Small film and survey crews keep asking us for a way to get a cinema camera to 100 m without a diver. I want a tethered, battery-powered underwater camera vehicle, about 40 a year, in fresh water and in the sea. Build cost should stay under €9,000 without camera and lamps. It has to move in every direction, film straight up or down and hold that attitude, and hold station for short spells in a 1 m/s current. Make it slightly buoyant, so it comes up if it dies. The electronics must be IP68 at 100 m.

The crew's camera housing is 215 wide, 155 high and 195 mm long over knobs and dome, weighs 2.7 kg in air and is near neutral in water. Its foot is 64 x 40 x 4 mm with two 1/4-20 threads 44 mm apart. Two video lamps, 52 mm across and 214 mm long, have M8 feet and their own batteries. They must aim by hand and suit the 25.4 mm ball arms divers already own. The tether is our two-wire data line and carries no power. Clients also want a 14.4 V, 5 A outlet for instruments.

Plan on 1.5 hours of filming at a mean 190 W. Each battery has to stay under 100 Wh so crews can fly with it. Batteries and camera must come out on a wet deck without tools, and I want one outside hand stop that kills every drive. Ready to dive, lamps straight ahead, keep it within 700 wide, 650 long and 400 mm high, and under 22 kg without the tether. People will lift it by both sides, so allow 190 N a side. They will also haul it out by the tether, so allow a 570 N snatch.

**Design reasoning**

## What the dive asks for

- **Pressure:** 100 m of sea is 1.0 MPa. I size the housings for a 1.5 MPa proof test.
- **Current:** the front is about 0.39 x 0.334 m. With a drag coefficient of 1, 0.5 x 1025 x 0.13 x 1² gives about 67 N at 1 m/s.
- **Energy:** 190 W x 1.5 h = 285 Wh, in packs under 100 Wh.
- **Handling:** 570 N at the tether and 190 N at each side.

## Pushing in every direction

Filming straight down needs pitch and roll held under power. I compare layouts at 35 N a thruster.

| Layout | Ahead / sideways / up, N | Verdict |
|---|---|---|
| Four level at 45°, two upright | 99 / 99 / 70 | Two uprights side by side cannot hold pitch |
| Four level at 45°, four upright | 99 / 99 / 140 | Works, but half the thrusters idle on each straight run |
| Eight along the diagonals of a box | 161 / 153 / 170 | Chosen |

Each shaft lies along (0.55, 0.57, 0.61), mirrored from corner to corner, so ahead gives 8 x 35 x 0.57. The thrusters sit in the corners of the cage, which leaves the middle for camera, electronics and batteries.

## A thruster with no seal to leak

A dry motor needs a rotating seal good for 100 m, eight times over. I let the water in instead: potted windings, coated magnets, and a 4.9 mm shaft in two 5 mm acetal sleeves. The rotor disc bears on one sleeve's flange and a collar on the other's, with 0.3 mm end play, so thrust is carried both ways.

The propeller screws straight to the rotor disc, so drive torque never passes through the shaft. Its 87 mm diameter runs with about 1 mm clearance in the duct.

| Item | Needed | Available |
|---|---|---|
| Torque | 0.3 N·m running, 0.55 peak | 0.64 N·m at the motor's 20 A; direct drive, no reducer |
| Current at 300 rpm/V (0.032 N·m/A) | 9.4 A, 17 A peak | Motor 20 A, fuse 25 A, controller 30 A |
| Shaft power | 67 W, the ideal for 35 N through the blade ring | 110 W at 0.3 N·m and 3,500 rpm |
| Thrust on a sleeve flange | 35 N | 59 mm², so 0.6 MPa |

Eight shafts at 110 W take 880 W. Three packs held to 22 A give 950 W, which is too little once losses are counted, so the controller trims the throttles when all eight run flat out.

## Keeping 100 m of water out

A tube is the natural pressure shape, but passing the 160 x 100 mm power board takes a 181 mm bore. A milled tub is 134 mm high, 154 over its flange. The price is flat walls. The longest is 185 x 91 mm inside and 5.5 mm thick; taken as held at all four edges, it sees 0.5 x 1.0 x 91²/5.5² = 137 MPa at depth and 205 MPa at proof, against a yield of about 240. A 4 mm wall would reach 259 MPa at depth. The 7 mm front wall, 185 x 123 mm, sees slightly more than the long one: 0.45 x 1.0 x 123²/7² = 139 MPa. The speed controllers lie on a thermal pad against the front wall, which the water cools. The foam behind the camera leaves only a 1.5 mm gap for that water, so their temperature at full thrust is to be tested.

The batteries get their own box, so a pack change never opens the electronics. A blind-mate connector joins the two housings.

## Changing packs with wet hands

Eight 3.6 V, 3.4 Ah cells make 98 Wh. Two packs would last 1.0 h; three hold 294 Wh. Each slides in on guides, and a ridge stops one that is upside down.

A screwed door needs a tool, so four over-centre latches hold it. Each is drawn 0.75 mm at 1100 N/mm, so 825 N, and four give 3.3 kN against an estimated 2.2 kN of O-ring and cushion. At depth the water adds 170 x 123 mm x 1.0 MPa = 21 kN in the closing direction. Safety catches lock the levers.

## Cage, camera and lamps

A welded frame would need a jig and would soften at its joints. I bolt four bent 4 mm hoop halves to two 5 mm side bars. Sloping rails join the corners, and the upper two serve as carrying handles.

The tether's eye sits on the cross bar of the upper stern hoop, where a 570 N snatch pulls 194 N up and 536 N aft. Taken as simply held at its bends, 201 mm apart, the 4 mm bar alone would see 181 + 73 = 254 MPa beside the eye's screws, against a yield of 160. So a strap of 112 x 20 x 5 mm lies under the bar on the same two screws, like the second leaf of a spring. The most the bar then sees is 73 + 36 = 109 MPa, at the strap's ends.

The camera's foot slides up a flared channel to a stop, where two thumb screws meet its threads. Lamps hang on 25.4 mm balls, clamped by one wing screw each.

Foam above and below the hull and behind the camera brings the centres of weight and buoyancy nearly together, so holding an attitude takes little thrust. Eight 62 g steel discs go on for the sea and come off for fresh water.

## What 40 a year pays for

The cost aim settles the flat plates: phenolic laminate is cheaper than carbon sheet and forms no galvanic couple with the aluminium. It also decides that all eight thrusters share one duct, one base and one cone.

| Pieces | Material | Process and what it asks |
|---|---|---|
| Hull, battery box, lids | 6061-T6 | Milled, hard-anodised; few set-ups |
| Corner brackets, clamp jaws | 6061-T6 | Milled |
| Hoops, cleats | 5052-H32, 4 mm | Laser, bend, drill; 5 mm inside radius |
| Side bars, eye strap | 6061-T6, 5 mm | Laser, then drilled and tapped |
| Rails, decks, bay plates | Phenolic laminate, 3 and 4 mm | Routed; flat, rounded corners |
| Ducts, motor bases, cones (320 to 640 a year) | PC | Moulded; drafted faces |
| Propellers, pack shells | PA12 | Powder printed; no tool for each hand |
| Shafts, discs, collars | 316 | Turned; shafts also ground |
| Floats | Rigid PVC foam | Milled; deck floats painted |
| Camera tray, bay cheeks | Acetal | Milled |

Motors, controllers, connectors, latches, lamps and sensors are bought.

## Leads that unplug

Each thruster lead is potted at the motor and ends in a plug on an M10 x 1 bulkhead socket. Inside, the motor cores meet keyed plugs above the boards, so the tray lifts out with no wire cut. Leads to the hull cover have loops that let it stand open. The outlet has its own 7.5 A fuse: a fuse should run steadily at three quarters of its rating at most, and 5/0.75 = 6.7 A, so a 5 A one would have no margin. The outlet's connector and socket are 10 A parts, on 1 mm² cores. A sealed knob on the hull's port side opens the main relay.

## Building and servicing it

1. Wire and test the hull on the bench, then close it.
2. Fit the side bars and slide the battery box onto its connector.
3. Add hoops, bay plates, rails and thrusters.
4. Fit payload float, camera, decks, skids and lamps.
5. Load the packs, set the latches, test under vacuum and trim in a tank.

A thruster comes off with four screws and one plug.

## Check against the brief

| Target | Verdict |
|---|---|
| 700 x 650 x 400 mm | Met: 592 x 557 x 342, lamps ahead |
| Under 22 kg | Met on paper: design mass 18.3 kg, though the pieces with cables add up to nearer 19.8, or 20.3 with the discs for the sea. To be weighed |
| 100 m, IP68 | To be tested at 1.5 MPa; the ports raise local stress. That and the pierced lids must be worked out first, and walls or lids thickened if they pass yield |
| All directions, any attitude | Layout gives all six motions; holding to be tested |
| 1 m/s current | 161 N, before the throttles are trimmed, against 67 N; to be tested. The 6 mm tether adds some 3 N a metre across the stream, so the length it can hold is to be worked out. Holding the vehicle alone takes some 240 W at the shafts, so short spells only |
| 1.5 h at 190 W | 294/190 = 1.55 h on full new cells, with no reserve; to be tested. Aged or cold cells will miss it: it needs a fourth pack, or the buyer's word on a change midway |
| Packs under 100 Wh | Met: 98 Wh |
| Slightly buoyant | Estimated 70 g light in fresh water, 135 g in the sea with discs. The sums are good to 0.2 kg, so each vehicle is trimmed. One that is heavy in fresh water has no discs to shed and needs more foam, which isn't in the model yet |
| Camera, lamps, two-wire tether | Interfaces met: 64 x 40 mm foot, threads 44 mm apart, M8 stems on 25.4 mm balls, two-wire modem; the clamps' grip on wet balls is to be tested |
| 14.4 V, 5 A outlet | Met on paper: 5 A is 67 % of the 7.5 A fuse, and half of what connector and socket carry. Steady running at 5 A is to be tested. The voltage follows the packs, from 16.8 V full to about 12 V empty; if the clients' instruments can't take that, it needs a regulator |
| Packs and camera out without tools | Met: four hand latches; two thumb screws and a plug |
| Hand stop | Met: the relay it opens feeds all eight controllers |
| 190 N a side | Not shown yet: bending of the 4 mm rails is to be worked out. To be tested on the rails |
| 570 N snatch | Met on paper: with the strap under the eye, the stern hoop sees 109 MPa against a yield of 160, so it starts to yield at some 830 N. To be tested |
| €9,000 | Not costed; parts and labour must be priced at 40 a year before release. Laminate plates, shared mouldings and printed propellers serve it |

Other trade-offs:

- The side-bar anodes do not protect the rotors, so their shafts, discs and collars are 316 and need rinsing.
- The wet sleeves will wear; their life is to be tested.
- Hot packs are throttled from 50 °C.
- Phenolic takes up some water, so swelling at cut edges needs a soak test.

design.py (build123d, millimetres) builds the pieces and their assembly, and ends with product, the parts list, where each made piece names the folder of its shop programs. Its other words: bodies: what moves as one, the first standing still; joins: how the copies of a body hold; joints: a tree, each at 0 in the pose drawn; stops: copies that meet at the end of a range; cables: drawn only; order: each copy with the way it comes from, and how far; show: about six seconds of the product at work; bends: pressed aside as the other moves; yearly: how many are made in a year; spec: the ratings, loads, sizes and flows of such a product; drives: what moves each axis; tools: tool points with their payload; balances: it walks, flies, swims or balances. Part 1 of 4:

FILE: design.py
"""Eight-thruster camera ROV for 100 m: x to starboard, y to the bow, z up."""
import math

from build123d import *


# Heights count from the middle of the vehicle, which stands on its skids.
MIDDLE = 175

# Corners: U points out through the rail, W along the propeller shaft, V toward the pad.
RAIL_SLOPE, POD_SWEEP = 42, 35
POD_U, POD_V, POD_W = 169, 135.5, 89
RAIL_U, WING_U = 51.5, -43.5  # the two seats of a corner bracket, from the shaft

# Thruster, along its shaft from the propeller's plane
DUCT_R, DUCT_HALF, RIM_R = 49, 20.5, (45, 48.6)
THROAT_R, THROAT_Z = 44.4, 11
POD_R, POD_END, CONE_L, CONE_WALL = 21, 27, 33, 2.2
FOOT_PITCH = 19  # four M3 on the square of T200-class thrusters
WALL_R, ARM_SEAT = 46.8, -13
ARM_BOSS, ARM_SCREW_Z, ARM_HOLE = (7.7, 9), -17, 6  # length and width of an arm's boss, and the place and depth of its screw's hole
ARM_DRAFT, ARM_TAPER = 0.6, 3  # of its sides, and of its end and the pocket that takes it
ARM_NUT_R, ARM_END, ARM_FLAT = 43.5, 45.7, 48.4  # along an arm's screw: the face of its nut, the boss's end, and the flat under its head
CONE_SCREW_X, CONE_SEAT, CONE_VENT = 14, 4, 2
BASE_FACE, RING_FACE, TUBE_D, TUBE_END = -16, 20, 12, 7
SLEEVE_D, SLEEVE_BORE, SLEEVE_L, SLEEVE_FLANGE_D, SLEEVE_FLANGE_T = 7, 5, 8, 10, 1
SHAFT_D, SHAFT_END, PIN_D, PRESS = 4.9, -35, 4, 0.025
STATOR_D, STATOR_Z, STATOR_L = 28, -13, 18
RING_D, RING_BORE, RING_Z = 36, 33, (-12, 12)
DISC_Z, DISC_WEB, PROP_SCREW_X = (8.05, 14), 9.5, 10
COLLAR_D, COLLAR_L, COLLAR_Z = 11, 6, -28.25
PROP_R, HUB_R, HUB_Z, PROP_PITCH, BLADES = 43.5, 20.5, (-14, 17), 72, 3
LEAD_D, CORE_D = 5, 1.8

# Corner bracket and pad, in U and V
BRACKET_W, BRACKET_WALL = 30, 4
KNEE_HIGH, KNEE_LOW, HEEL = (RAIL_U, 43), (-26, 65.5), (WING_U, 51)
RAIL_SCREWS = [(30, 8), (24.5, 0), (30, -8)]  # V, W
WING_SCREW_V, WING_SCREW_W = (38, 47), 7  # the narrow stern wings take the first pair only
PAD_L, PAD_W, PAD_T, PEG_X, PEG_D = 66, 27, 4.5, 20, 5

# Cage: a hoop of two halves at each end, and a bar down each side
CAGE_X, HOOP_T, HOOP_BEND_R, HOOP_SEAM = 142, 4, 5, 8
WING_V, STERN_WING_W, BOW_WING_W = 28, 18, 26
BOW_TOP, STERN_TOP, HOOP_BOTTOM = 81, 76, 86
POST_SCREW_Y, POST_SCREW_Z = (154.5, 164.5), (16.5, -13.5)
BAR_T, BAR_Z, BAR_H, BAR_ENDS, BAR_HEAD = 5, -13.5, 25, (-170, 180), 25
BAR_X = CAGE_X - HOOP_T
BOSS_X, MOUNT_PITCH, HULL_MOUNT_Y, BOX_MOUNT_Y = 111, 22, -19, -131
BAR_STERN_HEAD, BAR_SLOT, BAR_SLOT_Z = -112, (19, 7), 11.5
ANODE_Y, ANODE_PITCH = 133, 18
ANODE = (29, 16, 8)
EYE_SCREW_X, EYE_REACH, EYE_D, EYE_R, EYE_T, EYE_CHAMFER = 13, 23, 12, 12, 7.5, 1
EYE_STRAP, EYE_STRAP_Y = (112, 20, 5), -2  # ends short of the stern plate's screws; its middle, from the eye's screws

# Rails, decks and floats
RAIL_T, RAIL_EDGES, EAR_V, EAR_Y = 4, (-16.3, 23), (-27, 39), (115, 123)
CLEAT_SCREWS = [(-74, 8), (-37, 0.5), (37, 0.5), (74, 8)]  # y, and down the slope
CLEAT_T, CLEAT_L, CLEAT_X, CLEAT_EDGE, CLEAT_BEND_R = 4, 170, 120, 18, 5
DECK_Z, DECK_T, DECK_X, DECK_SCREW_X, DECK_SCREW_Y = 158, 3, 147, 130, (-66, 0, 66)
SKID_W, SKID_SOLE, SKID_SEAT, SKID_END_HOLE = 30, 20, 9, (8, 8.5)
WEIGHT_D, WEIGHT_T, WEIGHT_STACK = 50, 4, 2
FLOAT_X, FLOAT_Y, FLOAT_T, FLOAT_NOSE, FLOAT_RAMP_Y = (12, 118), (-136, 112), 44, 16, -8
FLOAT_SCREWS, FLOAT_SLOT = [(54, 45), (54, -75)], 50
FLOAT_FACET = ((118, -75, FLOAT_T), (118, 25, 23), (84, -8, FLOAT_T))  # the outer shoulder is cut off through these
BOBBIN_D, BOBBIN_L, BOBBIN_HEAD_D, BOBBIN_HEAD_T = 8, 14, 14, 2

# Camera bay
PLATE_T, FLOOR_Z, BAY_BACK = 3, -93, 36
ROOF_SCREW_X, ROOF_SCREW_Y, FLOOR_SCREW_X, FLOOR_SCREW_Y = 65, 210, (-65, -52, 52, 65), 214
HULL_POST_X, HULL_POST_Y, SPACER_D = 35, 51, 9
TRAY_Y, TRAY_L, TRAY_SCREW_X, FOOT_SCREW_X = 145, 126, 50, (-34, 10)
TRAY_ENDS, TRAY_FLARE, TRAY_RAMP, FENCE_H, FOOT_PLAY = (-26, 53), (15, 41), (39, 6.5), 3.5, 0.15
LENS_X, LENS_Z, HOUSING_FOOT, FOOT = -12, -14, -80, (64, 40, 4)
STERN_PLATE_Z, STERN_SCREW_X, STERN_SCREW_Y = 84, (-78, -64, 64, 78), (-201, -210)
HOLDER_SCREWS = [(-20, 14), (10, 14)]
CHEEK_X, CHEEK_T, CHEEK_HALF, CHEEK_WINDOW, CHEEK_WINDOW_AT = 117.5, 12, (46, 30), (9, 12.5, 2.2), (124, 20.5)
CHEEK_SCREW_Z = (4, -21)
SIDE_PLATE_Y, SIDE_PLATE_Z, SIDE_SLOTS = (33, 70), (-58, 46), [(45, 32, 15), (45, 9, 21)]  # slots: y, z, length
SIDE_SCREWS = [(41, BAR_Z + s * 7) for s in (1, -1)]
PAYLOAD_FLOAT_Y, PAYLOAD_FLOAT_T, PAYLOAD_FLOAT_Z, PAYLOAD_SCREW_Z = 64, (14.5, 21), (-73, 73), (22, -36)  # its thickness aft and ahead of its screws
BUTTONS_X, PAYLOAD_WELL = -72, (70, 14, 6.5)  # the buttons on the housing's back, from its lens, and their room in the float

# Pilot camera: z forward from the joint between case and bezel
PILOT_Y, PILOT_W, PILOT_H, PILOT_L, PILOT_SEAM, SEAM_STEP = 234, 60, 51, 40, -21, 0.5
PILOT_SCREWS = [(x, y) for x in (-26.5, -11, 11, 26.5) for y in (-21, 21)]
PILOT_FOOT_X, PILOT_ROOM, PILOT_SEAL = 19, (36, 18, 24), (42, 23.5, 7)
COMPASS, COMPASS_X, COMPASS_ROOM = (10, 10, 3), 10, (32, 15, 4)
WINDOW, BEZEL_T, BEZEL_H, BEZEL_CHAMFER = (47, 28.5, 12), 4, 16, 2

# Electronics hull: z aft from the flange, y up
HULL_Y, HULL_Z, HULL_W, HULL_H, HULL_R, HULL_L = -50, -3, 196, 134, 27, 98
HULL_WALL, HULL_END, FLANGE_W, FLANGE_T, COVER_T, POST_LUG = 5.5, 7, 10, 7, 9, (16, 7)  # for 15 bar
COVER_SCREWS = [(x, s * 72.3) for x in (-48, 0, 48) for s in (1, -1)] + [(s * 103.3, 14) for s in (1, -1)] + [(a * 93.8, b * 62.8) for a in (1, -1) for b in (1, -1)]
BOARD_POSTS, POST_H = [(a * 62, b * 32) for a in (1, -1) for b in (1, -1)], 6.8
BOARD_TRAY_T, STANDOFFS, BOARD_T = 2, (8, 25), 1.6
POWER_BOARD, CONTROL_BOARD = (160, 100, 10), (136, 76, 4)
POWER_IN, XT90, XT90_PINS, XT90_HOLE, XT90_H = (62, 43.5), (21, 10), 10.9, 5, (18, 12)  # XT90 connector
ACCESSORY_PINS = 3.96  # pitch of the JST VH plug for the accessory supply
BOARD_HOLE, GAUGE_HOLE = 3.2, 2.5
ESC, ESC_PITCH = (26, 45, 6), (27, 47)
LEAD_SOCKET_X, LEAD_SOCKET_Y = 60, {1: 24, -1: -26}
PHASE, PHASE_PITCH, PHASE_H, PHASE_FOOT = (13.6, 5.4), 4, (12, 10), 3  # a motor's connector inside the hull: section, poles, length of socket and plug
PHASE_X, PHASE_Z = {1: 28, -1: 43}, -48  # for the bow and the stern thrusters
TOP_SOCKETS = [(-20, -26), (20, -26), (15, 20), (-15, 20)]  # tether, service link, pilot camera, main camera
ACCESSORY_AT, SPARE_AT = (76, 44), (76, 14)
STEM_D, STEM_L, STEM_HEAD, STEM_RING = 10, 8, (18, 4), 12  # M10 x 1 bulkhead fittings
BARREL_D, BARREL_END, PLUG_END, SMALL_CORD, SMALL_GROOVE = 12, 12, 22, 1.5, (2, 1.15)
FEED_Z, FEED_BOSS, FEED_FLANGE, FEED_RING, FEED_SCREW_X = 30, 22, (42, 9), 34, 14.5
FEED_NOSE, FEED_ENGAGES, FEED_PINS, FEED_HOLE, FEED_LEAD = 24, 16, 12, 4.4, 7
SWITCH_AT, VENT_AT, DEPTH_AT, PROBE_AT = (-20, 24), (18, 24), (0, -26), (0, -10)  # y, z in the port wall; x, y in the bottom
MODULES = {"Video computer": ((-33, -28), (76, 50, 16)), "Tether modem": ((47, -30), (36, 40, 12)), "Main relay": ((-51, 38), (36, 26, 18))}
CORD, GROOVE_W, GROOVE_DEEP = 2.5, 3.3, 1.95  # O-rings, squeezed 22 %
BOX_RING_GRIP = 0.1  # the box's rings are stretched 2.5 % onto their grooves' inner walls, so that the door's stays in while the door is off
SPIGOT_W, SPIGOT_PLAY, LEAD_IN, FLOOR_R = 2.5, 0.15, 0.5, 4
COVER_SPIGOT, END_SPIGOT, DOOR_SPIGOT = 4, 7, 2
LIP_W, LIP_LAND, LIP_RELIEF, LIP_ROOT = 5, 3.5, 0.5, 1  # the end plate's spigot

# Battery box: z aft from the mouth, y up
BOX_Y, BOX_Z, BOX_W, BOX_H, BOX_R, BOX_L = -216, -5.5, 180, 131, 17, 108
BAY_PITCH, BAY_W, BAY_H, BAY_R, GUIDE_H = 54, 53, 114.4, 9, 11
BOX_SEAL, RIB_FROM, RIB_RELIEF, MOUTH_CHAMFER = (170.5, 123, 13), -56, 14, 0.8
KEY_H, KEY_R, KEY_FROM, PACK_STOP_D = 4, 8.5, -16, 12
END_SCREWS = [(a * x, b * y) for x, y in ((30, 68.5), (87, 62.5)) for a in (1, -1) for b in (1, -1)] + [(93, 25), (-93, 25)]
END_T, END_BOSS_H, BACKPLANE = 7, END_SPIGOT, (159, 112.4, 8)
BACKPLANE_SCREWS = [(s * x, y) for x, y in ((62, 28), (27, -38)) for s in (1, -1)]
LATCH_Y, LATCH_W, LATCH_SCREW_Z, LEVER_W, LEVER_OPEN, CLAW_OPEN = 27, 16, (-29, -39), 12, 100, 125
LATCH_PIVOT, LATCH_PIN, CATCH_PIVOT = (-12, 6.2), (-20, 4.3), (-44.6, 3.2)  # aft from the mouth, and out of the wall
CLAW_DRAW, CLAW_RANGE = 0.75, 1.5  # a turn and a half of the hook's screw, and its travel each way
LATCH_BASE_T, LATCH_DOWEL_Z, LATCH_DOWEL, CATCH_W, CATCH_OPEN = 1.5, -21, (3, 6), 3, 30
EAR_H, EAR_END, KEEPER_SLOT, KEEPER_BAR = 8, 39, (16, 3.5), 3
DOOR_GUIDE, DOOR_GUIDE_X, DOOR_GUIDE_SCREWS, DOOR_GUIDE_PLAY = (30, 6), (-22, 12), [(-13, 8), (-13, -8)], 0.3
TRIM_FLOAT, TRIM_NOSE, STERN_FLOAT_T = (216, 154, 41), (176, 126, 4.5), 20
DOOR_H, DOOR_FLANGE_T, DOOR_ROOM, CUSHION_T, DOOR_AT = 47, 6, 40, 25, (-300, 170)
DOOR_BODY, DOOR_VENT_AT = (BOX_W - 14, BOX_H - 12, BOX_R - 4), (BAY_PITCH / 2, 26)

# Pack: z aft from its face, y up
PACK_W, PACK_H, PACK_L, PACK_CORNER, PACK_WALL, CAP_T = 52.2, 113.4, 88, 7.5, 2, 6
PACK_SEAT, PACK_OUT, HANDLE_H, HANDLE_W, PACK_NIB = -3, 218, 20, 16, (8, 54, 9)
NOSE_CHAMFER, KEYWAY, KEYWAY_END = 2, (9, 2, 4.1), -12
GAUGE_X, GAUGE_Y, BUTTON_Y = 15, [4 - 6.5 * k for k in range(5)], 15
CELL_D, CELL_L, CELL_PITCH, CELL_Y, CELL_Z, LINK_T = 18.4, 65, 20, 6, -85.7, 0.3
CELL_CAP, INSULATOR_T = (8, 0.3), 0.25
PLUG_Y, PLUG_PINS, PLUG_Z = -46, 7.2, -80
XT60, XT60_NOSE, XT60_SHROUD, XT60_BODY, XT60_HOLE = (15.5, 8.1), (13.3, 5.9, 7.3), 16, 8.5, 4.4  # XT60 connector
SENSE_PIN, SENSE_HOLE, SENSE_Y = 0.8, 1, -2.2  # the XT60I's third contact
PROTECTION, PROTECTION_Z, SPINE_Y, HOLDER_FOOT_T = (34, 6, 43), -66, (-37.5, -34.5), 2
THERMISTOR, THERMISTOR_Z = (5, 0.6, 10), -44
CHARGE_AT = (17, -42)
GAUGE_BOARD, GAUGE_SCREWS, GAUGE_Z = (40, 76, 3), [(-10, 31), (-10, -31)], -8.6

# Lamps on 25.4 mm diving-arm balls
ARM_Y, BALL_D, BALL_X, JAW_SPAN = 20, 25.4, 159, 44
JAW_W, JAW_Z, JAW_WAIST_Z, JAW_BOW_X, JAW_EYE, JAW_ROOT = 26, (7, 14), (2.5, 10), (5.5, 20), 15, 6
JAW_PIN_Y = 8.5
STUD_BASE_T, STUD_NECK, STEM_NECK, BALL_FLAT = 4, 11, 8.5, 12
BALL_FOOT_D, BALL_FOOT_T, BALL_THREAD, BALL_KEY = 14, 2.5, 8, 6
LAMP_X, LAMP_D, LAMP_Y, LAMP_FOOT_X = 270, 52, (-84, 130), 238
SOCKET_Y = -56

# Connectors on the stern plate: y, z, diameter
TETHER_AXIS, SERVICE_AXIS = (-200, 102, 19), (-179, 121, 13)
BOOT_FROM, BOOT_BEND_R = 37, 18

PITCH = {2.5: 0.45, 3: 0.5, 4: 0.7, 5: 0.8, 6: 1, 8: 1.25, 10: 1}
CLEAR = {2.5: 2.9, 3: 3.4, 4: 4.5, 5: 5.5, 6: 6.6}
UP, DOWN = (Align.CENTER, Align.CENTER, Align.MIN), (Align.CENTER, Align.CENTER, Align.MAX)
X, Y, Z = Vector(1, 0, 0), Vector(0, 1, 0), Vector(0, 0, 1)

OUT = Vector(math.cos(math.radians(RAIL_SLOPE)), 0, math.sin(math.radians(RAIL_SLOPE)))
SLOPE = Vector(OUT.Z, 0, -OUT.X)
SIN, COS = math.sin(math.radians(POD_SWEEP)), math.cos(math.radians(POD_SWEEP))
TO_PAD, SHAFT = SLOPE * SIN + Y * COS, Y * SIN - SLOPE * COS
POD = OUT * POD_U + TO_PAD * POD_V + SHAFT * POD_W
PAD_ALONG = (Vector(KNEE_HIGH) - Vector(KNEE_LOW)).normalized()
PAD_FACE = Plane((Vector(KNEE_HIGH) + Vector(KNEE_LOW)) / 2, x_dir=PAD_ALONG, z_dir=Z.cross(PAD_ALONG))
RAIL_SEAT = Plane(OUT * (POD_U + RAIL_U), x_dir=Y, z_dir=OUT)  # its y runs up the slope
CELLS = [(a * CELL_PITCH / 2, CELL_Y + (k - 1.5) * CELL_PITCH) for a in (-1, 1) for k in range(4)]
SENSED_CELLS = (1, 5)  # the middle row, which runs hottest
BAYS = [-BAY_PITCH, 0, BAY_PITCH]


def facing(point, normal, x=None):
    """A place on a face, with z out of it."""
    return Plane(Vector(point), x_dir=x, z_dir=normal).location


def hole(d, depth):
    Cylinder(d / 2, depth, align=DOWN, mode=Mode.SUBTRACT)


def blind(d, depth):
    """A drilled hole that ends in the drill's point."""
    add(turned([(0, 0), (d / 2, 0), (d / 2, -depth), (0, -depth - 0.3 * d)]), mode=Mode.SUBTRACT)


def tapped(d, reach):
    """A blind thread for a screw that goes in so far: the tap runs past its tip, and the drill past the tap."""
    hole(d, reach + 1.8 * PITCH[d])
    hole(round(d - PITCH[d], 1), reach + 3.5 * PITCH[d])


def countersunk(d, depth):
    hole(CLEAR[d], depth)
    Cone(d / 2, 1.12 * d, 0.62 * d, align=DOWN, mode=Mode.SUBTRACT)


def round_corners(sketch, inside=0, outside=0):
    """Rounds the sharp corners of the sketch in hand: the hollow ones, then the others."""
    for radius, hollow in ((inside, True), (outside, False)):
        corners = []
        for face in sketch.sketch_local.faces() if radius else []:
            for vertex in face.vertices():
                p = Vector(vertex)
                ways = [e % 0 if (e @ 0 - p).length < 1e-4 else -(e % 1) for e in face.edges() if min((e @ 0 - p).length, (e @ 1 - p).length) < 1e-4]
                if len(ways) == 2 and sum(ways, Vector()).length > 0.1 and face.is_inside(p + sum(ways, Vector()).normalized() * 0.05) != hollow:
                    corners.append(vertex)
        if corners:
            fillet(corners, radius)


def outline(points):
    """A closed figure of straight lines."""
    Polygon(*(points if sum(a[0] * b[1] - a[1] * b[0] for a, b in zip(points, points[1:] + points[:1])) > 0 else points[::-1]), align=None)


def both_sides(half):
    return half + [(-x, y) for x, y in reversed(half)]


def turned(profile, root=0):
    """A solid of revolution about z, from (radius, z) corners; root rounds the hollow ones."""
    with BuildPart() as part:
        with BuildSketch(Plane.XZ) as section:
            outline(profile)
            round_corners(section, inside=root)
        revolve(axis=Axis.Z)
    return part.part


def rod(d, z0, z1, bore=0):
    return turned([(bore / 2, z0), (d / 2, z0), (d / 2, z1), (bore / 2, z1)])


def band(size, width):
    """The strip along a rounded rectangle (width, height, radius), for an O-ring's groove."""
    with BuildSketch() as strip:
        RectangleRounded(size[0] + width, size[1] + width, size[2] + width / 2)
        RectangleRounded(size[0] - width, size[1] - width, size[2] - width / 2, mode=Mode.SUBTRACT)
    return strip.sketch


# ---------------------------------------------------------------- thruster

# Where the mould parts between the vanes, from the hub outward
DUCT_PARTING = [(0, RING_FACE), (POD_R + 1, RING_FACE), (THROAT_R, THROAT_Z), (WALL_R, THROAT_Z), (WALL_R, 0)]


def lean(angle, z=ARM_SEAT):
    """How far a drafted face at z stands off its place at the arm's screw."""
    return (z - ARM_SCREW_Z) * math.tan(math.radians(angle))


def above_arms():
    """The room between the hub's face and the bosses' seats."""
    with BuildPart() as room:
        with BuildSketch(Plane.XY.offset(BASE_FACE)):
            Rectangle(2 * POD_R + 2, 2 * POD_R + 2)
        with BuildSketch(Plane.XY.offset(ARM_SEAT)):
            Rectangle(2 * (ARM_END - ARM_BOSS[0]), 2 * (ARM_END - ARM_BOSS[0]))
        loft(ruled=True)
        with Locations((0, 0, ARM_SEAT)):
            Box(2 * DUCT_R, 2 * DUCT_R, 10, align=UP)
    return room.part


def vane(start, end):
    """Drafted, with a round nose that runs from start to end, each a radius and a z; it hangs below that line."""
    run = Vector(end[0] - start[0], 0, end[1] - start[1])
    with BuildPart() as part:
        with BuildSketch(Plane((start[0], 0, start[1]), x_dir=Y, z_dir=run)):
            with BuildLine():
                Polyline((-1.6, -1.5), (-2.1, -12), (2.1, -12), (1.6, -1.5))
                ThreePointArc((1.6, -1.5), (0, 0), (-1.6, -1.5))
            make_face()
        extrude(amount=run.length)
    return part.part


def make_duct(drilled=True):
    """Nozzle with its foot, four struts that carry the outboard cone, and four pockets inside its rim for the motor base's arms."""
    (inner, outer), middle = RIM_R, sum(RIM_R) / 2
    with BuildPart() as struts:
        with PolarLocations(0, 4):
            add(vane((20, 26.5), (47, 17.5)))
        with BuildSketch(Plane.XY.offset(9)):
            with PolarLocations(46, 4):
                SlotOverall(14, 7.4)
        extrude(amount=10.5, taper=1.5)
        Cylinder(WALL_R, POD_END, rotation=(0, 0, 45), align=UP, mode=Mode.INTERSECT)
        add(turned([(r, z - 0.3) for r, z in DUCT_PARTING] + [(0, -0.3)]), mode=Mode.SUBTRACT)
        Cylinder(POD_R - 1.5, POD_END, align=UP, mode=Mode.SUBTRACT)
    with BuildPart() as duct:
        with BuildSketch(Plane.XZ):
            with BuildLine():
                Polyline((inner, DUCT_HALF), (THROAT_R, THROAT_Z), (inner, -DUCT_HALF))
                ThreePointArc((inner, -DUCT_HALF), (middle, -DUCT_HALF - 1.5), (outer, -DUCT_HALF))
                Polyline((outer, -DUCT_HALF), (DUCT_R, 0), (outer, DUCT_HALF))
                ThreePointArc((outer, DUCT_HALF), (middle, DUCT_HALF + 1.5), (inner, DUCT_HALF))
            make_face()
        revolve(axis=Axis.Z)
        add(turned([(18.6, RING_FACE), (POD_R + 0.2, RING_FACE), (POD_R, POD_END), (7, POD_END), (7, POD_END - 3), (18.4, POD_END - 3)], 0.8))
        add(struts.part)
        with Locations((0, 0, 22)), PolarLocations(42.5, 4):
            Cone(1.7, 1.9, 8, align=DOWN, mode=Mode.SUBTRACT)
        with Locations((0, 0, POD_END)), GridLocations(2 * CONE_SCREW_X, 1, 2, 1):
            Cone(2.5, 2.7, POD_END - RING_FACE, align=DOWN)
            hole(1.8, POD_END)
        with Locations(facing(X * RAIL_U, X, Y)), GridLocations(FOOT_PITCH, FOOT_PITCH, 2, 2):
            Cone(4.2, 4, 6, align=DOWN)
            hole(4, 5.5)
        for r, wide, draft in ((ARM_END - lean(ARM_TAPER) - 2, ARM_BOSS[1] + 0.3, ARM_TAPER), (ARM_FLAT + lean(ARM_DRAFT) + 2, 2 * ARM_BOSS[1], ARM_DRAFT)):  # pockets, and flats for the heads
            with BuildSketch(Plane.XY.offset(ARM_SEAT)):
                with PolarLocations(r, 4, 45):
                    Rectangle(4, wide)
            extrude(amount=-10, taper=-draft, mode=Mode.SUBTRACT)
        if drilled:
            with PolarLocations(DUCT_R, 4, 45), Locations(facing(Z * ARM_SCREW_Z, X)):
                hole(CLEAR[3], 5)
    return duct.part


def nut_trap():
    """The slot in an arm's boss for an M3 nut, which stands on a corner."""
    with BuildPart() as trap:
        with BuildSketch(Plane.XY.offset(ARM_SEAT)):
            with Locations((ARM_NUT_R + lean(ARM_DRAFT), 0)):
                Rectangle(2.7, 5.8, align=(Align.MAX, Align.CENTER))
        extrude(amount=-8, taper=ARM_DRAFT)
        with BuildSketch(Plane.YZ):
            outline([(-3, ARM_SEAT), (-3, ARM_SCREW_Z - 1.6), (0, ARM_SCREW_Z - 3.3), (3, ARM_SCREW_Z - 1.6), (3, ARM_SEAT)])
        extrude(amount=ARM_END, both=True, mode=Mode.INTERSECT)
    return trap.part


def make_motor_base(drilled=True):
    """Hub with the bearing tube, on four arms; each ends in a boss with a captive nut, which seats in a pocket of the duct. The slot takes the lead."""
    long, wide = ARM_BOSS
    with BuildPart() as boss:
        with BuildSketch(Plane.XY.offset(ARM_SEAT)):
            with Locations((ARM_END - long, 0)):
                Rectangle(long + 1, wide, align=(Align.MIN, Align.CENTER))
        extrude(amount=-wide, taper=ARM_DRAFT)
        fillet(boss.edges().filter_by(Axis.X).group_by(Axis.Z)[0], 4)
        split(bisect_by=Plane((ARM_END, 0, ARM_SCREW_Z), z_dir=X.rotate(Axis.Y, -ARM_TAPER)), keep=Keep.BOTTOM)
        add(nut_trap(), mode=Mode.SUBTRACT)
        if drilled:
            with Locations(facing((ARM_END + 1, 0, ARM_SCREW_Z), X)):
                blind(CLEAR[3], ARM_HOLE + 1)
    with BuildPart() as arms:
        with PolarLocations(0, 4):
            add(vane((20, 26.5), (48, 17.6)), rotation=(180, 0, 0))
        Box(2 * (ARM_END - long + 0.5), 2 * (ARM_END - long + 0.5), 2 * POD_END, mode=Mode.INTERSECT)
        add([above_arms(), rod(2 * POD_R - 3, -POD_END, 0)], mode=Mode.SUBTRACT)
        with PolarLocations(0, 4):
            add(boss.part)
    with BuildPart() as base:
        add(turned([(0, -POD_END), (TUBE_D / 2, -POD_END), (TUBE_D / 2 + 0.2, BASE_FACE - 3), (18.4, BASE_FACE - 3), (18.6, -POD_END), (POD_R, -POD_END), (POD_R + 0.2, BASE_FACE),
                    (7.5, BASE_FACE), (7.4, STATOR_Z), (TUBE_D / 2, STATOR_Z), (TUBE_D / 2 - 0.2, TUBE_END - 0.5), (TUBE_D / 2 - 0.7, TUBE_END), (0, TUBE_END)], 0.6))
        add(arms.part)
        with Locations((0, 0, TUBE_END)):
            hole(SLEEVE_D, TUBE_END + POD_END)
        with PolarLocations(CONE_SCREW_X, 2, -45), Locations(facing((0, 0, -POD_END), -Z)):
            Cone(2.7, 2.5, 8.5, align=DOWN)
            hole(1.8, 6.5)
        with BuildSketch(Plane.XY.offset(BASE_FACE)):
            with PolarLocations(17, 1, 45):
                SlotOverall(18, LEAD_D + 1.6)
        extrude(amount=-12, taper=-1.5, mode=Mode.SUBTRACT)
    return base.part


def ogive(inset):
    r, h = POD_R - inset, CONE_L - 1.2 * inset
    with BuildPart() as solid:
        with BuildSketch(Plane.XZ):
            with BuildLine():
                Bezier((r, 0), (r - 0.3, 0.42 * h), (0.55 * r, 0.78 * h), (0.2 * r, h), (0, h))
                Polyline((0, h), (0, 0), (r, 0))
            make_face()
        revolve(axis=Axis.Z)
    return solid.part


def cone_notch():
    with BuildPart() as notch:
        with BuildSketch(Plane.XZ.offset(-12)):
            with BuildLine():
                Polyline((-3.4, 5.4), (-3.8, 0), (3.8, 0), (3.4, 5.4))
                ThreePointArc((3.4, 5.4), (0, 8.5), (-3.4, 5.4))
            make_face()
        extrude(amount=-12)
    return notch.part


def make_cone():
    """Fairing for either end of the pod; the notch passes the lead, or lets the water in, and the hole in the tip lets the air out."""
    with BuildPart() as room:
        add(ogive(CONE_WALL))
        with BuildSketch():
            with GridLocations(2 * CONE_SCREW_X + 12.4, 1, 2, 1):
                SlotOverall(20, 7.6)
        extrude(amount=CONE_L, taper=-1, mode=Mode.SUBTRACT)
    with BuildPart() as cone:
        add(ogive(0))
        add([room.part, cone_notch()], mode=Mode.SUBTRACT)
        with Locations((0, 0, CONE_SEAT)), GridLocations(2 * CONE_SCREW_X, 1, 2, 1):
            Cone(2.3, 2.8, CONE_L - CONE_SEAT, align=UP, mode=Mode.SUBTRACT)
            hole(2.5, CONE_SEAT)
        Cylinder(CONE_VENT / 2, CONE_L, align=UP, mode=Mode.SUBTRACT)
    return cone.part


def make_left_propeller():
    """Three blades of one pitch on a hub that slips over the rotor."""
    with BuildPart() as blade:
        for r, chord, thick in ((16.5, 22, 3), (26, 29, 2.6), (35, 33, 2), (44.5, 29, 1.6)):
            with BuildSketch(Plane.YZ.offset(r)):
                Ellipse(chord / 2, thick / 2, rotation=-math.degrees(math.atan2(PROP_PITCH, 2 * math.pi * r)))
        loft()
        Cylinder(PROP_R, 40, rotation=(0, 0, 180), mode=Mode.INTERSECT)
    with BuildPart() as prop:
        with Locations((0, 0, HUB_Z[0])):
            Cylinder(HUB_R, HUB_Z[1] - HUB_Z[0], rotation=(0, 0, 60), align=UP)
        with PolarLocations(0, BLADES):
            add(blade.part)
        with Locations((0, 0, DISC_Z[1])):
            hole(RING_D + 0.4, 40)
        with Locations((0, 0, HUB_Z[1])):
            with PolarLocations(PROP_SCREW_X, 2):
                hole(CLEAR[3], 4)
            with PolarLocations(PROP_SCREW_X, 2, 90):
                hole(4, 4)
    return prop.part


def make_right_propeller():
    left = make_left_propeller()
    with BuildPart() as prop:
        mirror(left, Plane.XZ)
    return prop.part


SLEEVE = [(SLEEVE_BORE / 2, -SLEEVE_L), (SLEEVE_D / 2 - 0.3, -SLEEVE_L), (SLEEVE_D / 2 + 0.04, -SLEEVE_L + 0.6), (SLEEVE_D / 2 + 0.04, 0),
          (SLEEVE_FLANGE_D / 2, 0), (SLEEVE_FLANGE_D / 2, SLEEVE_FLANGE_T), (SLEEVE_BORE / 2, SLEEVE_FLANGE_T)]
SHAFT_PROFILE = [(0, SHAFT_END), (SHAFT_D / 2 - 0.4, SHAFT_END), (SHAFT_D / 2, SHAFT_END + 0.4), (SHAFT_D / 2, DISC_Z[0]), ((PIN_D + PRESS) / 2, DISC_Z[0]),
                 ((PIN_D + PRESS) / 2, DISC_Z[1] - 0.8), (PIN_D / 2 - 0.3, DISC_Z[1] - 0.2), (0, DISC_Z[1] - 0.2)]
DISC = [(PIN_D / 2, DISC_Z[0]), (SLEEVE_FLANGE_D / 2, DISC_Z[0]), (SLEEVE_FLANGE_D / 2 + 1.5, DISC_WEB), (RING_BORE / 2 - 0.3, DISC_WEB), (RING_BORE / 2 - 0.03, DISC_WEB + 0.3),
        (RING_BORE / 2 - 0.03, RING_Z[1]), (RING_D / 2, RING_Z[1]), (RING_D / 2, DISC_Z[1]), (PIN_D / 2, DISC_Z[1])]
COLLAR = [(SLEEVE_BORE / 2, -COLLAR_L), (COLLAR_D / 2, -COLLAR_L), (COLLAR_D / 2, -0.4), (COLLAR_D / 2 - 0.4, 0), (SLEEVE_BORE / 2, 0)]


def make_bearing_sleeve():
    """Water-lubricated; its flange takes the thrust, and the rotor or the collar keeps it in its seat."""
    return turned(SLEEVE)


def make_rotor_shaft():
    """Its ground pin is pressed into the disc up to the shoulder; a laser weld round the pin's end locks and seals the fit."""
    return turned(SHAFT_PROFILE)


def make_rotor_disc():
    """Of the shaft's steel, as no anode reaches the rotor."""
    with BuildPart() as disc:
        add(turned(DISC))
        with Locations((0, 0, DISC_Z[1])):
            with PolarLocations(PROP_SCREW_X, 2):
                hole(3, 7)
            with PolarLocations(PROP_SCREW_X, 2, 90):
                hole(4, 7)
    return disc.part


def make_shaft_collar():
    with BuildPart() as collar:
        add(turned(COLLAR))
        with Locations(facing((COLLAR_D / 2, 0, -COLLAR_L / 2), X)):
            hole(3, COLLAR_D / 2)
    return collar.part


def make_stator():
    """Nine wound teeth, potted in epoxy."""
    with BuildPart() as stator:
        with BuildSketch(Plane.XY.offset(STATOR_Z + 2)):
            Circle(STATOR_D / 2)
            with PolarLocations(STATOR_D / 2, 9, 20):
                Rectangle(4, 1.6, mode=Mode.SUBTRACT)
        extrude(amount=STATOR_L - 4)
        with BuildSketch(Plane.XY.offset(STATOR_Z)):
            Circle(8.2)
            with PolarLocations(9.9, 9):
                Rectangle(5.4, 4.6)
        extrude(amount=STATOR_L)
        Cylinder(TUBE_D / 2 + 0.05, 60, mode=Mode.SUBTRACT)
        with Locations((0, 0, STATOR_Z)):
            Cone(TUBE_D / 2 + 0.7, TUBE_D / 2, 0.7, align=UP, mode=Mode.SUBTRACT)
    return stator.part


def make_magnet_ring():
    """Steel ring with twelve coated magnets."""
    with BuildPart() as ring:
        with BuildSketch(Plane.XY.offset(STATOR_Z + 2)):
            Circle(RING_BORE / 2)
            Circle(STATOR_D / 2 + 0.5, mode=Mode.SUBTRACT)
            with PolarLocations(15.5, 12):
                Rectangle(4, 1.5, mode=Mode.SUBTRACT)
        extrude(amount=STATOR_L - 3)
        add(turned([(RING_BORE / 2, RING_Z[0]), (RING_D / 2, RING_Z[0]), (RING_D / 2, RING_Z[1]), (RING_BORE / 2, RING_Z[1])]))
    return ring.part


# ---------------------------------------------------------------- frame

def make_corner_bracket():
    """Wraps the duct: one leg under the rail, one on the hoop's wing, the pad between them."""
    inner = [Vector(p) - PAD_FACE.z_dir * BRACKET_WALL for p in (KNEE_HIGH, KNEE_LOW)]
    on_wall = lambda u: (u, inner[0].Y + (u - inner[0].X) * PAD_ALONG.Y / PAD_ALONG.X)
    with BuildPart() as bracket:
        with BuildSketch() as section:
            outline([(RAIL_U, 19.5), KNEE_HIGH, KNEE_LOW, HEEL, (WING_U, 30), (-40.5, 30.5), (-34.5, 37), (-34.5, 47), on_wall(-24), on_wall(RAIL_U - 6), (RAIL_U - 6, 21.5)])
            round_corners(section, inside=5.5)
            fillet([v for v in section.vertices() if (Vector(v) - Vector(KNEE_LOW)).length < 1e-3], 4)
        extrude(amount=BRACKET_W / 2, both=True)
        with Locations([facing((RAIL_U, v, w), X) for v, w in RAIL_SCREWS]):
            hole(4, 8)
        with Locations([facing((WING_U, v, s * WING_SCREW_W), -X) for v in WING_SCREW_V for s in (1, -1)]):
            hole(4, 14)
        with Locations(PAD_FACE), GridLocations(2 * PEG_X, 1, 2, 1):
            hole(PEG_D, BRACKET_WALL + 1)
    return bracket.part


def make_corner_pad():
    """Bumper with four raised bars; two pegs place it."""
    with BuildPart() as pad:
        with BuildSketch():
            RectangleRounded(PAD_L, PAD_W, 2)
        with BuildSketch(Plane.XY.offset(PAD_T)):
            RectangleRounded(PAD_L - 8, PAD_W - 3.5, 2)
        loft()
        with BuildSketch(Plane.XY.offset(PAD_T)):
            with GridLocations(28, 11, 2, 2):
                RectangleRounded(24, 7, 2.8)
        extrude(amount=1.8, taper=25)
        with GridLocations(2 * PEG_X, 1, 2, 1):
            Cone(PEG_D / 2 - 0.2, PEG_D / 2 - 0.05, 3, align=DOWN)
    return pad.part


def bent_strip(corners, thick, radius, span):
    """Sheet bent along y. corners: its outer line in (x, z), turning left; span(point) gives the edges' y there."""
    corners = [Vector(x, 0, z) for x, z in corners]
    ways = [(b - a).normalized() for a, b in zip(corners, corners[1:])]
    angles = [a.get_angle(b) for a, b in zip(ways, ways[1:])]
    backs = [0, *((radius + thick) * math.tan(math.radians(a / 2)) for a in angles), 0]
    inward = [way.cross(Y) for way in ways]
    ends = [(a + way * backs[k], b - way * backs[k + 1]) for k, (a, b, way) in enumerate(zip(corners, corners[1:], ways))]
    edges = [span(p) for p in corners]
    with BuildPart() as strip:
        for k, (a, b) in enumerate(ends):
            (a0, a1), (b0, b1) = edges[k], edges[k + 1]
            extrude(Face(Wire.make_polygon([a + Y * a0, b + Y * b0, b + Y * b1, a + Y * a1])), thick, dir=inward[k])
            if k < len(angles):
                end = Face(Wire.make_polygon([b + Y * b0, b + Y * b1, b + Y * b1 + inward[k] * thick, b + Y * b0 + inward[k] * thick]))
                revolve(end, Axis(b + inward[k] * (radius + thick), -Y), angles[k])
    return strip.part


def hoop_line(seam, top):
    """Outer line of half a hoop: post, wing, cross bar, wing, post."""
    u = POD_U + WING_U
    return both_sides([(CAGE_X, seam + 0.5), (CAGE_X, (u - CAGE_X * OUT.X) / OUT.Z), ((u - top * OUT.Z) / OUT.X, top)])


def hoop_span(wing):
    """The wings run along the propeller shafts, so the cross bar lies further out than the posts."""
    def span(p):
        knee = hoop_line(0, HOOP_BOTTOM)[1]
        s = Vector(abs(p.X), 0, max(p.Z, knee[1])).dot(SLOPE)
        return [(POD_V + v - s * SIN) / COS for v in (WING_V, WING_V + wing)]
    return span


# Seam, outer face of the cross bar, width of the wing, height of the post screws, holes in the cross bar
HOOPS = {"Upper bow hoop": (HOOP_SEAM, BOW_TOP, BOW_WING_W, POST_SCREW_Z[0], [(s * ROOF_SCREW_X, ROOF_SCREW_Y) for s in (1, -1)]),
         "Lower bow hoop": (-HOOP_SEAM, HOOP_BOTTOM, BOW_WING_W, -POST_SCREW_Z[1], [(x, FLOOR_SCREW_Y) for x in FLOOR_SCREW_X]),
         "Upper stern hoop": (HOOP_SEAM, STERN_TOP, STERN_WING_W, POST_SCREW_Z[0], [(x, -STERN_SCREW_Y[0]) for x in STERN_SCREW_X]),
         "Lower stern hoop": (-HOOP_SEAM, HOOP_BOTTOM, STERN_WING_W, -POST_SCREW_Z[1], [(x, -STERN_SCREW_Y[1]) for x in STERN_SCREW_X])}


def wing_screws(bow):
    """V and W of the screws that hold a bracket."""
    return [(v, s * WING_SCREW_W) for v in WING_SCREW_V[:1 + bow] for s in (1, -1)]


def hoop(name):
    """The stern's cross bars are tapped; the bow's screws take nuts."""
    seam, top, wing, screw_z, holes = HOOPS[name]
    bow = wing == BOW_WING_W
    with BuildPart() as half:
        add(bent_strip(hoop_line(seam, top), HOOP_T, HOOP_BEND_R, hoop_span(wing)))
        for side in (1, -1):
            with Locations([facing((side * CAGE_X, y, screw_z), X * side) for y in POST_SCREW_Y]):
                countersunk(4, HOOP_T + 1)
            seats = [POD + OUT * WING_U + TO_PAD * v + SHAFT * w for v, w in wing_screws(bow)]
            with Locations([facing((side * p.X, p.Y, p.Z), (side * OUT.X, 0, OUT.Z)) for p in seats]):
                hole(CLEAR[4], HOOP_T + 1)
        with Locations([(x, y, top) for x, y in holes]):
            hole(CLEAR[4] if bow else 4, HOOP_T)
        if top == BOW_TOP:
            with Locations([facing((s * PILOT_FOOT_X, ROOF_SCREW_Y, top - HOOP_T), -Z) for s in (1, -1)]):
                countersunk(4, HOOP_T)
        if top == STERN_TOP:
            with Locations([(s * EYE_SCREW_X, -STERN_SCREW_Y[0], top) for s in (1, -1)]):
                hole(CLEAR[4], HOOP_T)
    return half.part


def make_upper_bow_hoop():
    return hoop("Upper bow hoop")


def make_lower_bow_hoop():
    return hoop("Lower bow hoop")


def make_upper_stern_hoop():
    return hoop("Upper stern hoop")


def make_lower_stern_hoop():
    return hoop("Lower stern hoop")


def make_side_bar():
    """Its heads splice the hoop halves; x of the piece is y of the vehicle."""
    low, high = BAR_Z - BAR_H / 2, BAR_Z + BAR_H / 2
    with BuildPart() as bar:
        with BuildSketch() as plan:
            outline([(BAR_ENDS[0], low), (BAR_ENDS[1], low), (BAR_ENDS[1], BAR_HEAD), (148, BAR_HEAD), (148, high), (BAR_STERN_HEAD, high), (BAR_STERN_HEAD, BAR_HEAD), (BAR_ENDS[0], BAR_HEAD)])
            round_corners(plan, 4, 2)
            with Locations((BOX_MOUNT_Y, BAR_Z)), GridLocations(MOUNT_PITCH, 1, 2, 1):
                SlotOverall(12, CLEAR[5], mode=Mode.SUBTRACT)
            with Locations((BOX_MOUNT_Y, BAR_SLOT_Z)), GridLocations(MOUNT_PITCH, 1, 2, 1):
                SlotOverall(*BAR_SLOT, rotation=90, mode=Mode.SUBTRACT)
        extrude(amount=-BAR_T)
        with Locations([(s * y, z) for s in (1, -1) for y in POST_SCREW_Y for z in POST_SCREW_Z]):
            hole(4, BAR_T)
        with Locations((HULL_MOUNT_Y, BAR_Z)), GridLocations(MOUNT_PITCH, 1, 2, 1):
            hole(CLEAR[5], BAR_T)
        with Locations((ANODE_Y, BAR_Z)), GridLocations(ANODE_PITCH, 1, 2, 1):
            hole(CLEAR[5], BAR_T)
        with Locations((SOCKET_Y, BAR_Z)), GridLocations(24, 1, 2, 1):
            hole(3, BAR_T)
        with Locations((ARM_Y, BAR_Z), (109, BAR_Z)):  # the lamp stud, and a spare place for it
            hole(BALL_THREAD + 0.4, BAR_T)
        with Locations(SIDE_SCREWS + [(POST_SCREW_Y[0], z) for z in CHEEK_SCREW_Z]):
            hole(4, BAR_T)
    return bar.part


def make_mount_block():
    with BuildPart() as block:
        with BuildSketch():
            RectangleRounded(MOUNT_PITCH + 12, 16, 5)
        extrude(amount=BOSS_X + BAR_T - BAR_X)
        with GridLocations(MOUNT_PITCH, 1, 2, 1):
            hole(CLEAR[5], BAR_X)
    return block.part


def make_tether_eye():
    """Takes the tether's grip at the middle of the stern, clear of the ducts, so that the connector bears no pull."""
    with BuildPart() as eye:
        with BuildSketch() as plan:
            outline(both_sides([(EYE_SCREW_X + 7, 7), (EYE_SCREW_X + 7, -7), (EYE_R, -EYE_REACH + 6), (EYE_R, -EYE_REACH)]))
            with Locations((0, -EYE_REACH)):
                Circle(EYE_R)
                Circle(EYE_D / 2, mode=Mode.SUBTRACT)
            round_corners(plan, 7, 3)
        extrude(amount=EYE_T)
        chamfer(eye.edges().group_by(Axis.Z)[0] + eye.edges().group_by(Axis.Z)[-1], EYE_CHAMFER)
        with Locations((0, 0, EYE_T)), GridLocations(2 * EYE_SCREW_X, 1, 2, 1):
            hole(4, EYE_T)
    return eye.part


def make_eye_strap():
    """Lies under the stern hoop's cross bar, and spreads the tether's pull along it."""
    with BuildPart() as strap:
        with Locations((0, EYE_STRAP_Y)):
            add(block(*EYE_STRAP[:2], -EYE_STRAP[2], 0, 3))
        with GridLocations(2 * EYE_SCREW_X, 1, 2, 1):
            hole(CLEAR[4], EYE_STRAP[2])
    return strap.part


def on_rail(v, w, end=1):
    """Where a point of a corner lies on the rail."""
    p = POD + TO_PAD * v + SHAFT * w
    return end * p.Y, -p.dot(SLOPE)


def make_rail():
    """Sloping edge strip; the ear at each end takes a thruster's foot and a bracket. The vehicle is carried by the two upper ones."""
    top, low = (-s for s in RAIL_EDGES)
    half = BRACKET_W / 2
    tip = on_rail(EAR_V[0], half)
    neck = on_rail((-low - POD.dot(SLOPE) - half * COS) / SIN, -half)
    with BuildPart() as rail:
        with BuildSketch() as plan:
            outline(both_sides([(EAR_Y[0], top), (EAR_Y[1], tip[1]), tip, on_rail(EAR_V[1], half), on_rail(EAR_V[1], -half), neck]))
            round_corners(plan, 5, 3)
        extrude(amount=RAIL_T)
        with Locations((0, 0, RAIL_T)):
            with Locations([on_rail(a * FOOT_PITCH / 2, b * FOOT_PITCH / 2, end) for a in (1, -1) for b in (1, -1) for end in (1, -1)]):
                countersunk(3, RAIL_T)
            with Locations([on_rail(v, w, end) for v, w in RAIL_SCREWS for end in (1, -1)]):
                hole(CLEAR[4], RAIL_T)
            with Locations([(y, -s) for y, s in CLEAT_SCREWS]):
                hole(CLEAR[4], RAIL_T)
    return rail.part


CLEAT_LINE = [((RAIL_SEAT.origin + SLOPE * CLEAT_EDGE).X, (RAIL_SEAT.origin + SLOPE * CLEAT_EDGE).Z),
              ((POD_U + RAIL_U - DECK_Z * OUT.Z) / OUT.X, DECK_Z), (CLEAT_X, DECK_Z)]
CLEAT_WINDOW, CLEAT_WINDOWS = (52, 14), [(DECK_SCREW_X + 1.5, y / 2) for y in DECK_SCREW_Y[::2]]


def make_cleat():
    """Angle that joins a rail to a deck."""
    with BuildPart() as cleat:
        add(bent_strip(CLEAT_LINE, CLEAT_T, CLEAT_BEND_R, lambda p: (-CLEAT_L / 2, CLEAT_L / 2)))
        with Locations([facing(RAIL_SEAT.origin + Y * y + SLOPE * s, OUT) for y, s in CLEAT_SCREWS]):
            hole(4, CLEAT_T)
        with Locations([(DECK_SCREW_X, y, DECK_Z) for y in DECK_SCREW_Y]):
            hole(4, CLEAT_T)
        with BuildSketch(Plane.XY.offset(DECK_Z)):
            with Locations(CLEAT_WINDOWS):
                SlotOverall(*CLEAT_WINDOW, rotation=90)
        extrude(amount=-CLEAT_T, mode=Mode.SUBTRACT)
    return cleat.part


def make_deck():
    """Top or bottom plate, which carries two floats."""
    with BuildPart() as deck:
        with BuildSketch() as plan:
            outline(both_sides([(70, 134), (88, 120), (DECK_X, 120), (DECK_X, -124), (100, -124), (88, -137), (52, -137), (34, -166)]))
            round_corners(plan, 8, 5)
        extrude(amount=DECK_T)
        with Locations([(s * x, y, DECK_T) for s in (1, -1) for x, y in FLOAT_SCREWS + [(DECK_SCREW_X, y) for y in DECK_SCREW_Y]]):
            hole(CLEAR[4], DECK_T)
    return deck.part


SKID_H = MIDDLE - DECK_Z - DECK_T


def make_skid():
    with BuildPart() as skid:
        with BuildSketch(Plane.XZ):
            step = (SKID_W - SKID_SOLE) / 2
            outline(both_sides([(SKID_W / 2, 0), (SKID_W / 2, SKID_H - step), (SKID_SOLE / 2, SKID_H)]))
        extrude(amount=CLEAT_L / 2, both=True)
        with Locations([(0, y, SKID_H) for y in DECK_SCREW_Y]):
            hole(CLEAR[4], SKID_H)
            hole(9, SKID_H - SKID_SEAT)
        with Locations([facing((a * SKID_END_HOLE[0], b * CLEAT_L / 2, SKID_END_HOLE[1]), Y * b) for a in (1, -1) for b in (1, -1)]):
            blind(2.5, 6)
    return skid.part


def make_trim_weight():
    """Stacked under the lower deck on the float screws: eight in the sea, none in fresh water."""
    with BuildPart() as weight:
        with BuildSketch():
            Circle(WEIGHT_D / 2)
            Circle(CLEAR[4] / 2, mode=Mode.SUBTRACT)
        extrude(amount=WEIGHT_T)
    return weight.part


FLOAT_RAMP = Plane((0, FLOAT_RAMP_Y, FLOAT_T), z_dir=(0, FLOAT_T - FLOAT_NOSE, FLOAT_Y[1] - FLOAT_RAMP_Y))
FLOAT_SHOULDER = Plane(FLOAT_FACET[0], z_dir=(Vector(FLOAT_FACET[1]) - Vector(FLOAT_FACET[0])).cross(Vector(FLOAT_FACET[2]) - Vector(FLOAT_FACET[0])))

def make_right_float():
    """Rigid foam block on a deck, z toward the vehicle's middle; its corners keep clear of the ducts."""
    (x0, x1), (y0, y1) = FLOAT_X, FLOAT_Y
    with BuildPart() as block:
        with BuildSketch() as plan:
            outline([(x0, y0 + 6), (x0 + 22, y0), (74, y0), (x1, -98), (x1, 90), (96, y1), (44, y1), (x0, 74)])
            round_corners(plan, outside=14)
        extrude(amount=FLOAT_T)
        split(bisect_by=FLOAT_RAMP, keep=Keep.BOTTOM)
        split(bisect_by=FLOAT_SHOULDER, keep=Keep.BOTTOM)
        with Locations([(x, y, FLOAT_T) for x, y in FLOAT_SCREWS]):
            hole(BOBBIN_HEAD_D + 1, FLOAT_T - BOBBIN_L)
            hole(BOBBIN_D + 0.5, FLOAT_T)
        with BuildSketch(Plane.XY.offset(BOBBIN_L)):  # the forward well runs out along the ramp
            with Locations((FLOAT_SCREWS[0][0], FLOAT_SCREWS[0][1] + FLOAT_SLOT / 2 - 10)):
                SlotCenterToCenter(FLOAT_SLOT, BOBBIN_HEAD_D + 2, rotation=90)
        extrude(amount=FLOAT_T, mode=Mode.SUBTRACT)
    return block.part


def make_left_float():
    right = make_right_float()
    with BuildPart() as block:
        mirror(right, Plane.YZ)
    return block.part


BOBBIN = [(2, 0), (BOBBIN_D / 2 - 0.4, 0), (BOBBIN_D / 2, 0.4), (BOBBIN_D / 2, BOBBIN_L), (BOBBIN_HEAD_D / 2, BOBBIN_L),
          (BOBBIN_HEAD_D / 2, BOBBIN_L + BOBBIN_HEAD_T), (2, BOBBIN_L + BOBBIN_HEAD_T)]


def make_float_bobbin():
    """Sleeve nut, bonded into a float, which holds it without crushing it."""
    return turned(BOBBIN)


SPACERS = {"Roof spacer": BOW_TOP - HULL_Z - HULL_H / 2, "Floor post": HULL_Z - HULL_H / 2 - FLOOR_Z,
           "Floor spacer": -HOOP_BOTTOM - FLOOR_Z, "Stern spacer": STERN_PLATE_Z - STERN_TOP}


def spacer_profile(name):
    return [(CLEAR[4] / 2, 0), (SPACER_D / 2, 0), (SPACER_D / 2, SPACERS[name] - 0.4), (SPACER_D / 2 - 0.4, SPACERS[name]), (CLEAR[4] / 2, SPACERS[name])]


def make_roof_spacer():
    return turned(spacer_profile("Roof spacer"))


def make_floor_post():
    return turned(spacer_profile("Floor post"))


def make_floor_spacer():
    return turned(spacer_profile("Floor spacer"))


def make_stern_spacer():
    return turned(spacer_profile("Stern spacer"))


def make_bay_roof():
    with BuildPart() as roof:
        with BuildSketch() as plan:
            outline(both_sides([(44, BAY_BACK), (76, 76), (76, 196), (87, 210), (87, 228)]))
            round_corners(plan, 8, 4)
            with Locations((0, 128)), GridLocations(30, 1, 5, 1):
                SlotOverall(90, 16, rotation=90, mode=Mode.SUBTRACT)
        extrude(amount=PLATE_T)
        with Locations([(s * x, y, PLATE_T) for s in (1, -1) for x, y in ((ROOF_SCREW_X, ROOF_SCREW_Y), (PILOT_FOOT_X, ROOF_SCREW_Y), (HULL_POST_X, HULL_POST_Y))]):
            hole(CLEAR[4], PLATE_T)
    return roof.part


def make_bay_floor():
    """Its tongue guards the dome from below."""
    with BuildPart() as floor:
        with BuildSketch() as plan:
            outline(both_sides([(44, BAY_BACK), (69, 70), (69, 198), (79, 210), (79, 222), (50, 258)]))
            round_corners(plan, 8, 4)
            with Locations((0, 86), (0, 194)), GridLocations(28, 1, 4, 1):
                SlotOverall(38, 15, rotation=90, mode=Mode.SUBTRACT)
            with Locations((0, 240)), GridLocations(44, 1, 2, 1):
                SlotOverall(34, 12, mode=Mode.SUBTRACT)
        extrude(amount=-PLATE_T)
        with Locations([(s * x, y) for s in (1, -1) for x, y in ((TRAY_SCREW_X, TRAY_Y), (HULL_POST_X, HULL_POST_Y))] + [(x, FLOOR_SCREW_Y) for x in FLOOR_SCREW_X]):
            hole(CLEAR[4], PLATE_T)
        with Locations([(x, TRAY_Y) for x in FOOT_SCREW_X]):
            hole(7, PLATE_T)
    return floor.part


SIDE_PLATE_X = BAR_X - BAR_T - SPACERS["Roof spacer"]
PAYLOAD_FLOAT_X = SIDE_PLATE_X - PLATE_T - BOBBIN_HEAD_T


def make_side_plate():
    """Slotted plate at each side of the bay's back; x of the piece is y of the vehicle."""
    (y0, y1), (z0, z1) = SIDE_PLATE_Y, SIDE_PLATE_Z
    with BuildPart() as plate:
        with BuildSketch():
            with Locations(((y0 + y1) / 2, (z0 + z1) / 2)):
                RectangleRounded(y1 - y0, z1 - z0, 6)
            for y, z, length in SIDE_SLOTS:
                with Locations((y, z)):
                    SlotOverall(length, 7, rotation=90, mode=Mode.SUBTRACT)
        extrude(amount=-PLATE_T)
        with Locations(SIDE_SCREWS + [(PAYLOAD_FLOAT_Y, z) for z in PAYLOAD_SCREW_Z]):
            hole(CLEAR[4], PLATE_T)
    return plate.part


def make_payload_float():
    """Offsets the housed camera's weight."""
    (z0, z1), (aft, ahead) = PAYLOAD_FLOAT_Z, PAYLOAD_FLOAT_T
    with BuildPart() as block:
        with BuildSketch() as plan:
            outline(both_sides([(96, z0), (PAYLOAD_FLOAT_X, z0 + 17), (PAYLOAD_FLOAT_X, z1 - 17), (96, z1)]))
            round_corners(plan, outside=4)
            with Locations((0, HULL_Z)), GridLocations(2 * HULL_POST_X, HULL_H, 2, 2):  # clear of the hull's lugs
                SlotOverall(2 * POST_LUG[0] + 12, 21, rotation=90, mode=Mode.SUBTRACT)
        extrude(amount=-aft)
        extrude(plan.sketch, ahead)
        with BuildSketch(Plane.XY.offset(ahead)):
            with Locations((BUTTONS_X - LENS_X, LENS_Z)):
                SlotOverall(*PAYLOAD_WELL[:2], rotation=90)
        extrude(amount=-PAYLOAD_WELL[2], mode=Mode.SUBTRACT)
        with Locations([facing((s * PAYLOAD_FLOAT_X, z, 0), X * s) for s in (1, -1) for z in PAYLOAD_SCREW_Z]):
            blind(BOBBIN_D + 0.5, BOBBIN_L + 1)
    return block.part


def make_bay_cheek():
    """Guides the housing into the bay, inside a bow post; y of the piece is z of the vehicle."""
    seat = BAR_X - BAR_T
    with BuildPart() as cheek:
        with BuildSketch() as plan:
            outline([(CHEEK_X, -CHEEK_HALF[0]), (seat, -CHEEK_HALF[1]), (seat, CHEEK_HALF[1]), (CHEEK_X, CHEEK_HALF[0])])
            round_corners(plan, outside=1)
            with Locations(CHEEK_WINDOW_AT):
                RectangleRounded(*CHEEK_WINDOW, mode=Mode.SUBTRACT)
        extrude(amount=CHEEK_T / 2, both=True)
        with Locations([facing((CHEEK_X, z, 0), -X) for z in CHEEK_SCREW_Z]):
            countersunk(4, seat - CHEEK_X)
        with Locations([facing((seat, z, 0), X) for z in POST_SCREW_Z]):  # room for the tips of the post screws
            blind(5, 2)
    return cheek.part


TRAY_NOSE = Plane((0, TRAY_RAMP[0], FENCE_H), z_dir=(0, TRAY_RAMP[1], TRAY_ENDS[1] - TRAY_RAMP[0]))


def tray_channel():
    """The way of the housing's foot: a flared mouth, two fences and a stop."""
    half, back, (flare, mouth) = FOOT[0] / 2 + FOOT_PLAY, -FOOT[1] / 2, TRAY_FLARE
    with BuildSketch() as channel:
        with Locations((LENS_X, 0)):
            outline(both_sides([(half, back), (half, -back), (half + flare, mouth), (half + flare, TRAY_ENDS[1] + 15)]))
        round_corners(channel, outside=3.2)
    return channel.sketch


def make_camera_tray():
    """The housing's foot slides up its nose and along its channel to the stop, where two 1/4-20 UNC thumb screws meet their threads."""
    (y0, y1), high = TRAY_ENDS, HOUSING_FOOT - FLOOR_Z + FENCE_H
    with BuildPart() as tray:
        with BuildSketch(Plane.XY.offset(FENCE_H)):
            with Locations((0, (y0 + y1) / 2)):
                RectangleRounded(TRAY_L, y1 - y0, 8)
            with Locations((LENS_X, 22)):
                RectangleRounded(FOOT[0] - 14, 26, 6, mode=Mode.SUBTRACT)
        extrude(amount=-high)
        extrude(tray_channel(), FENCE_H, mode=Mode.SUBTRACT)
        split(bisect_by=TRAY_NOSE, keep=Keep.BOTTOM)
        with Locations((0, 0, FENCE_H)), GridLocations(2 * TRAY_SCREW_X, 1, 2, 1):
            hole(4, high)
        with Locations([(x, 0) for x in FOOT_SCREW_X]):
            hole(7, high)
    return tray.part


def make_stern_plate():
    """Over and under the battery box; y counts from its screws."""
    with BuildPart() as plate:
        with BuildSketch() as plan:
            outline(both_sides([(88, -12), (88, -3), (72, 12), (60, 50)]))
            round_corners(plan, 8, 3)
            with Locations((0, 37)), GridLocations(52, 1, 2, 1):
                SlotOverall(40, 11, mode=Mode.SUBTRACT)
        extrude(amount=PLATE_T)
        with Locations([(x, 0, PLATE_T) for x in STERN_SCREW_X]):
            hole(CLEAR[4], PLATE_T)
        with Locations([(x, y, PLATE_T) for x, y in HOLDER_SCREWS]):
            hole(3.2, PLATE_T)
    return plate.part
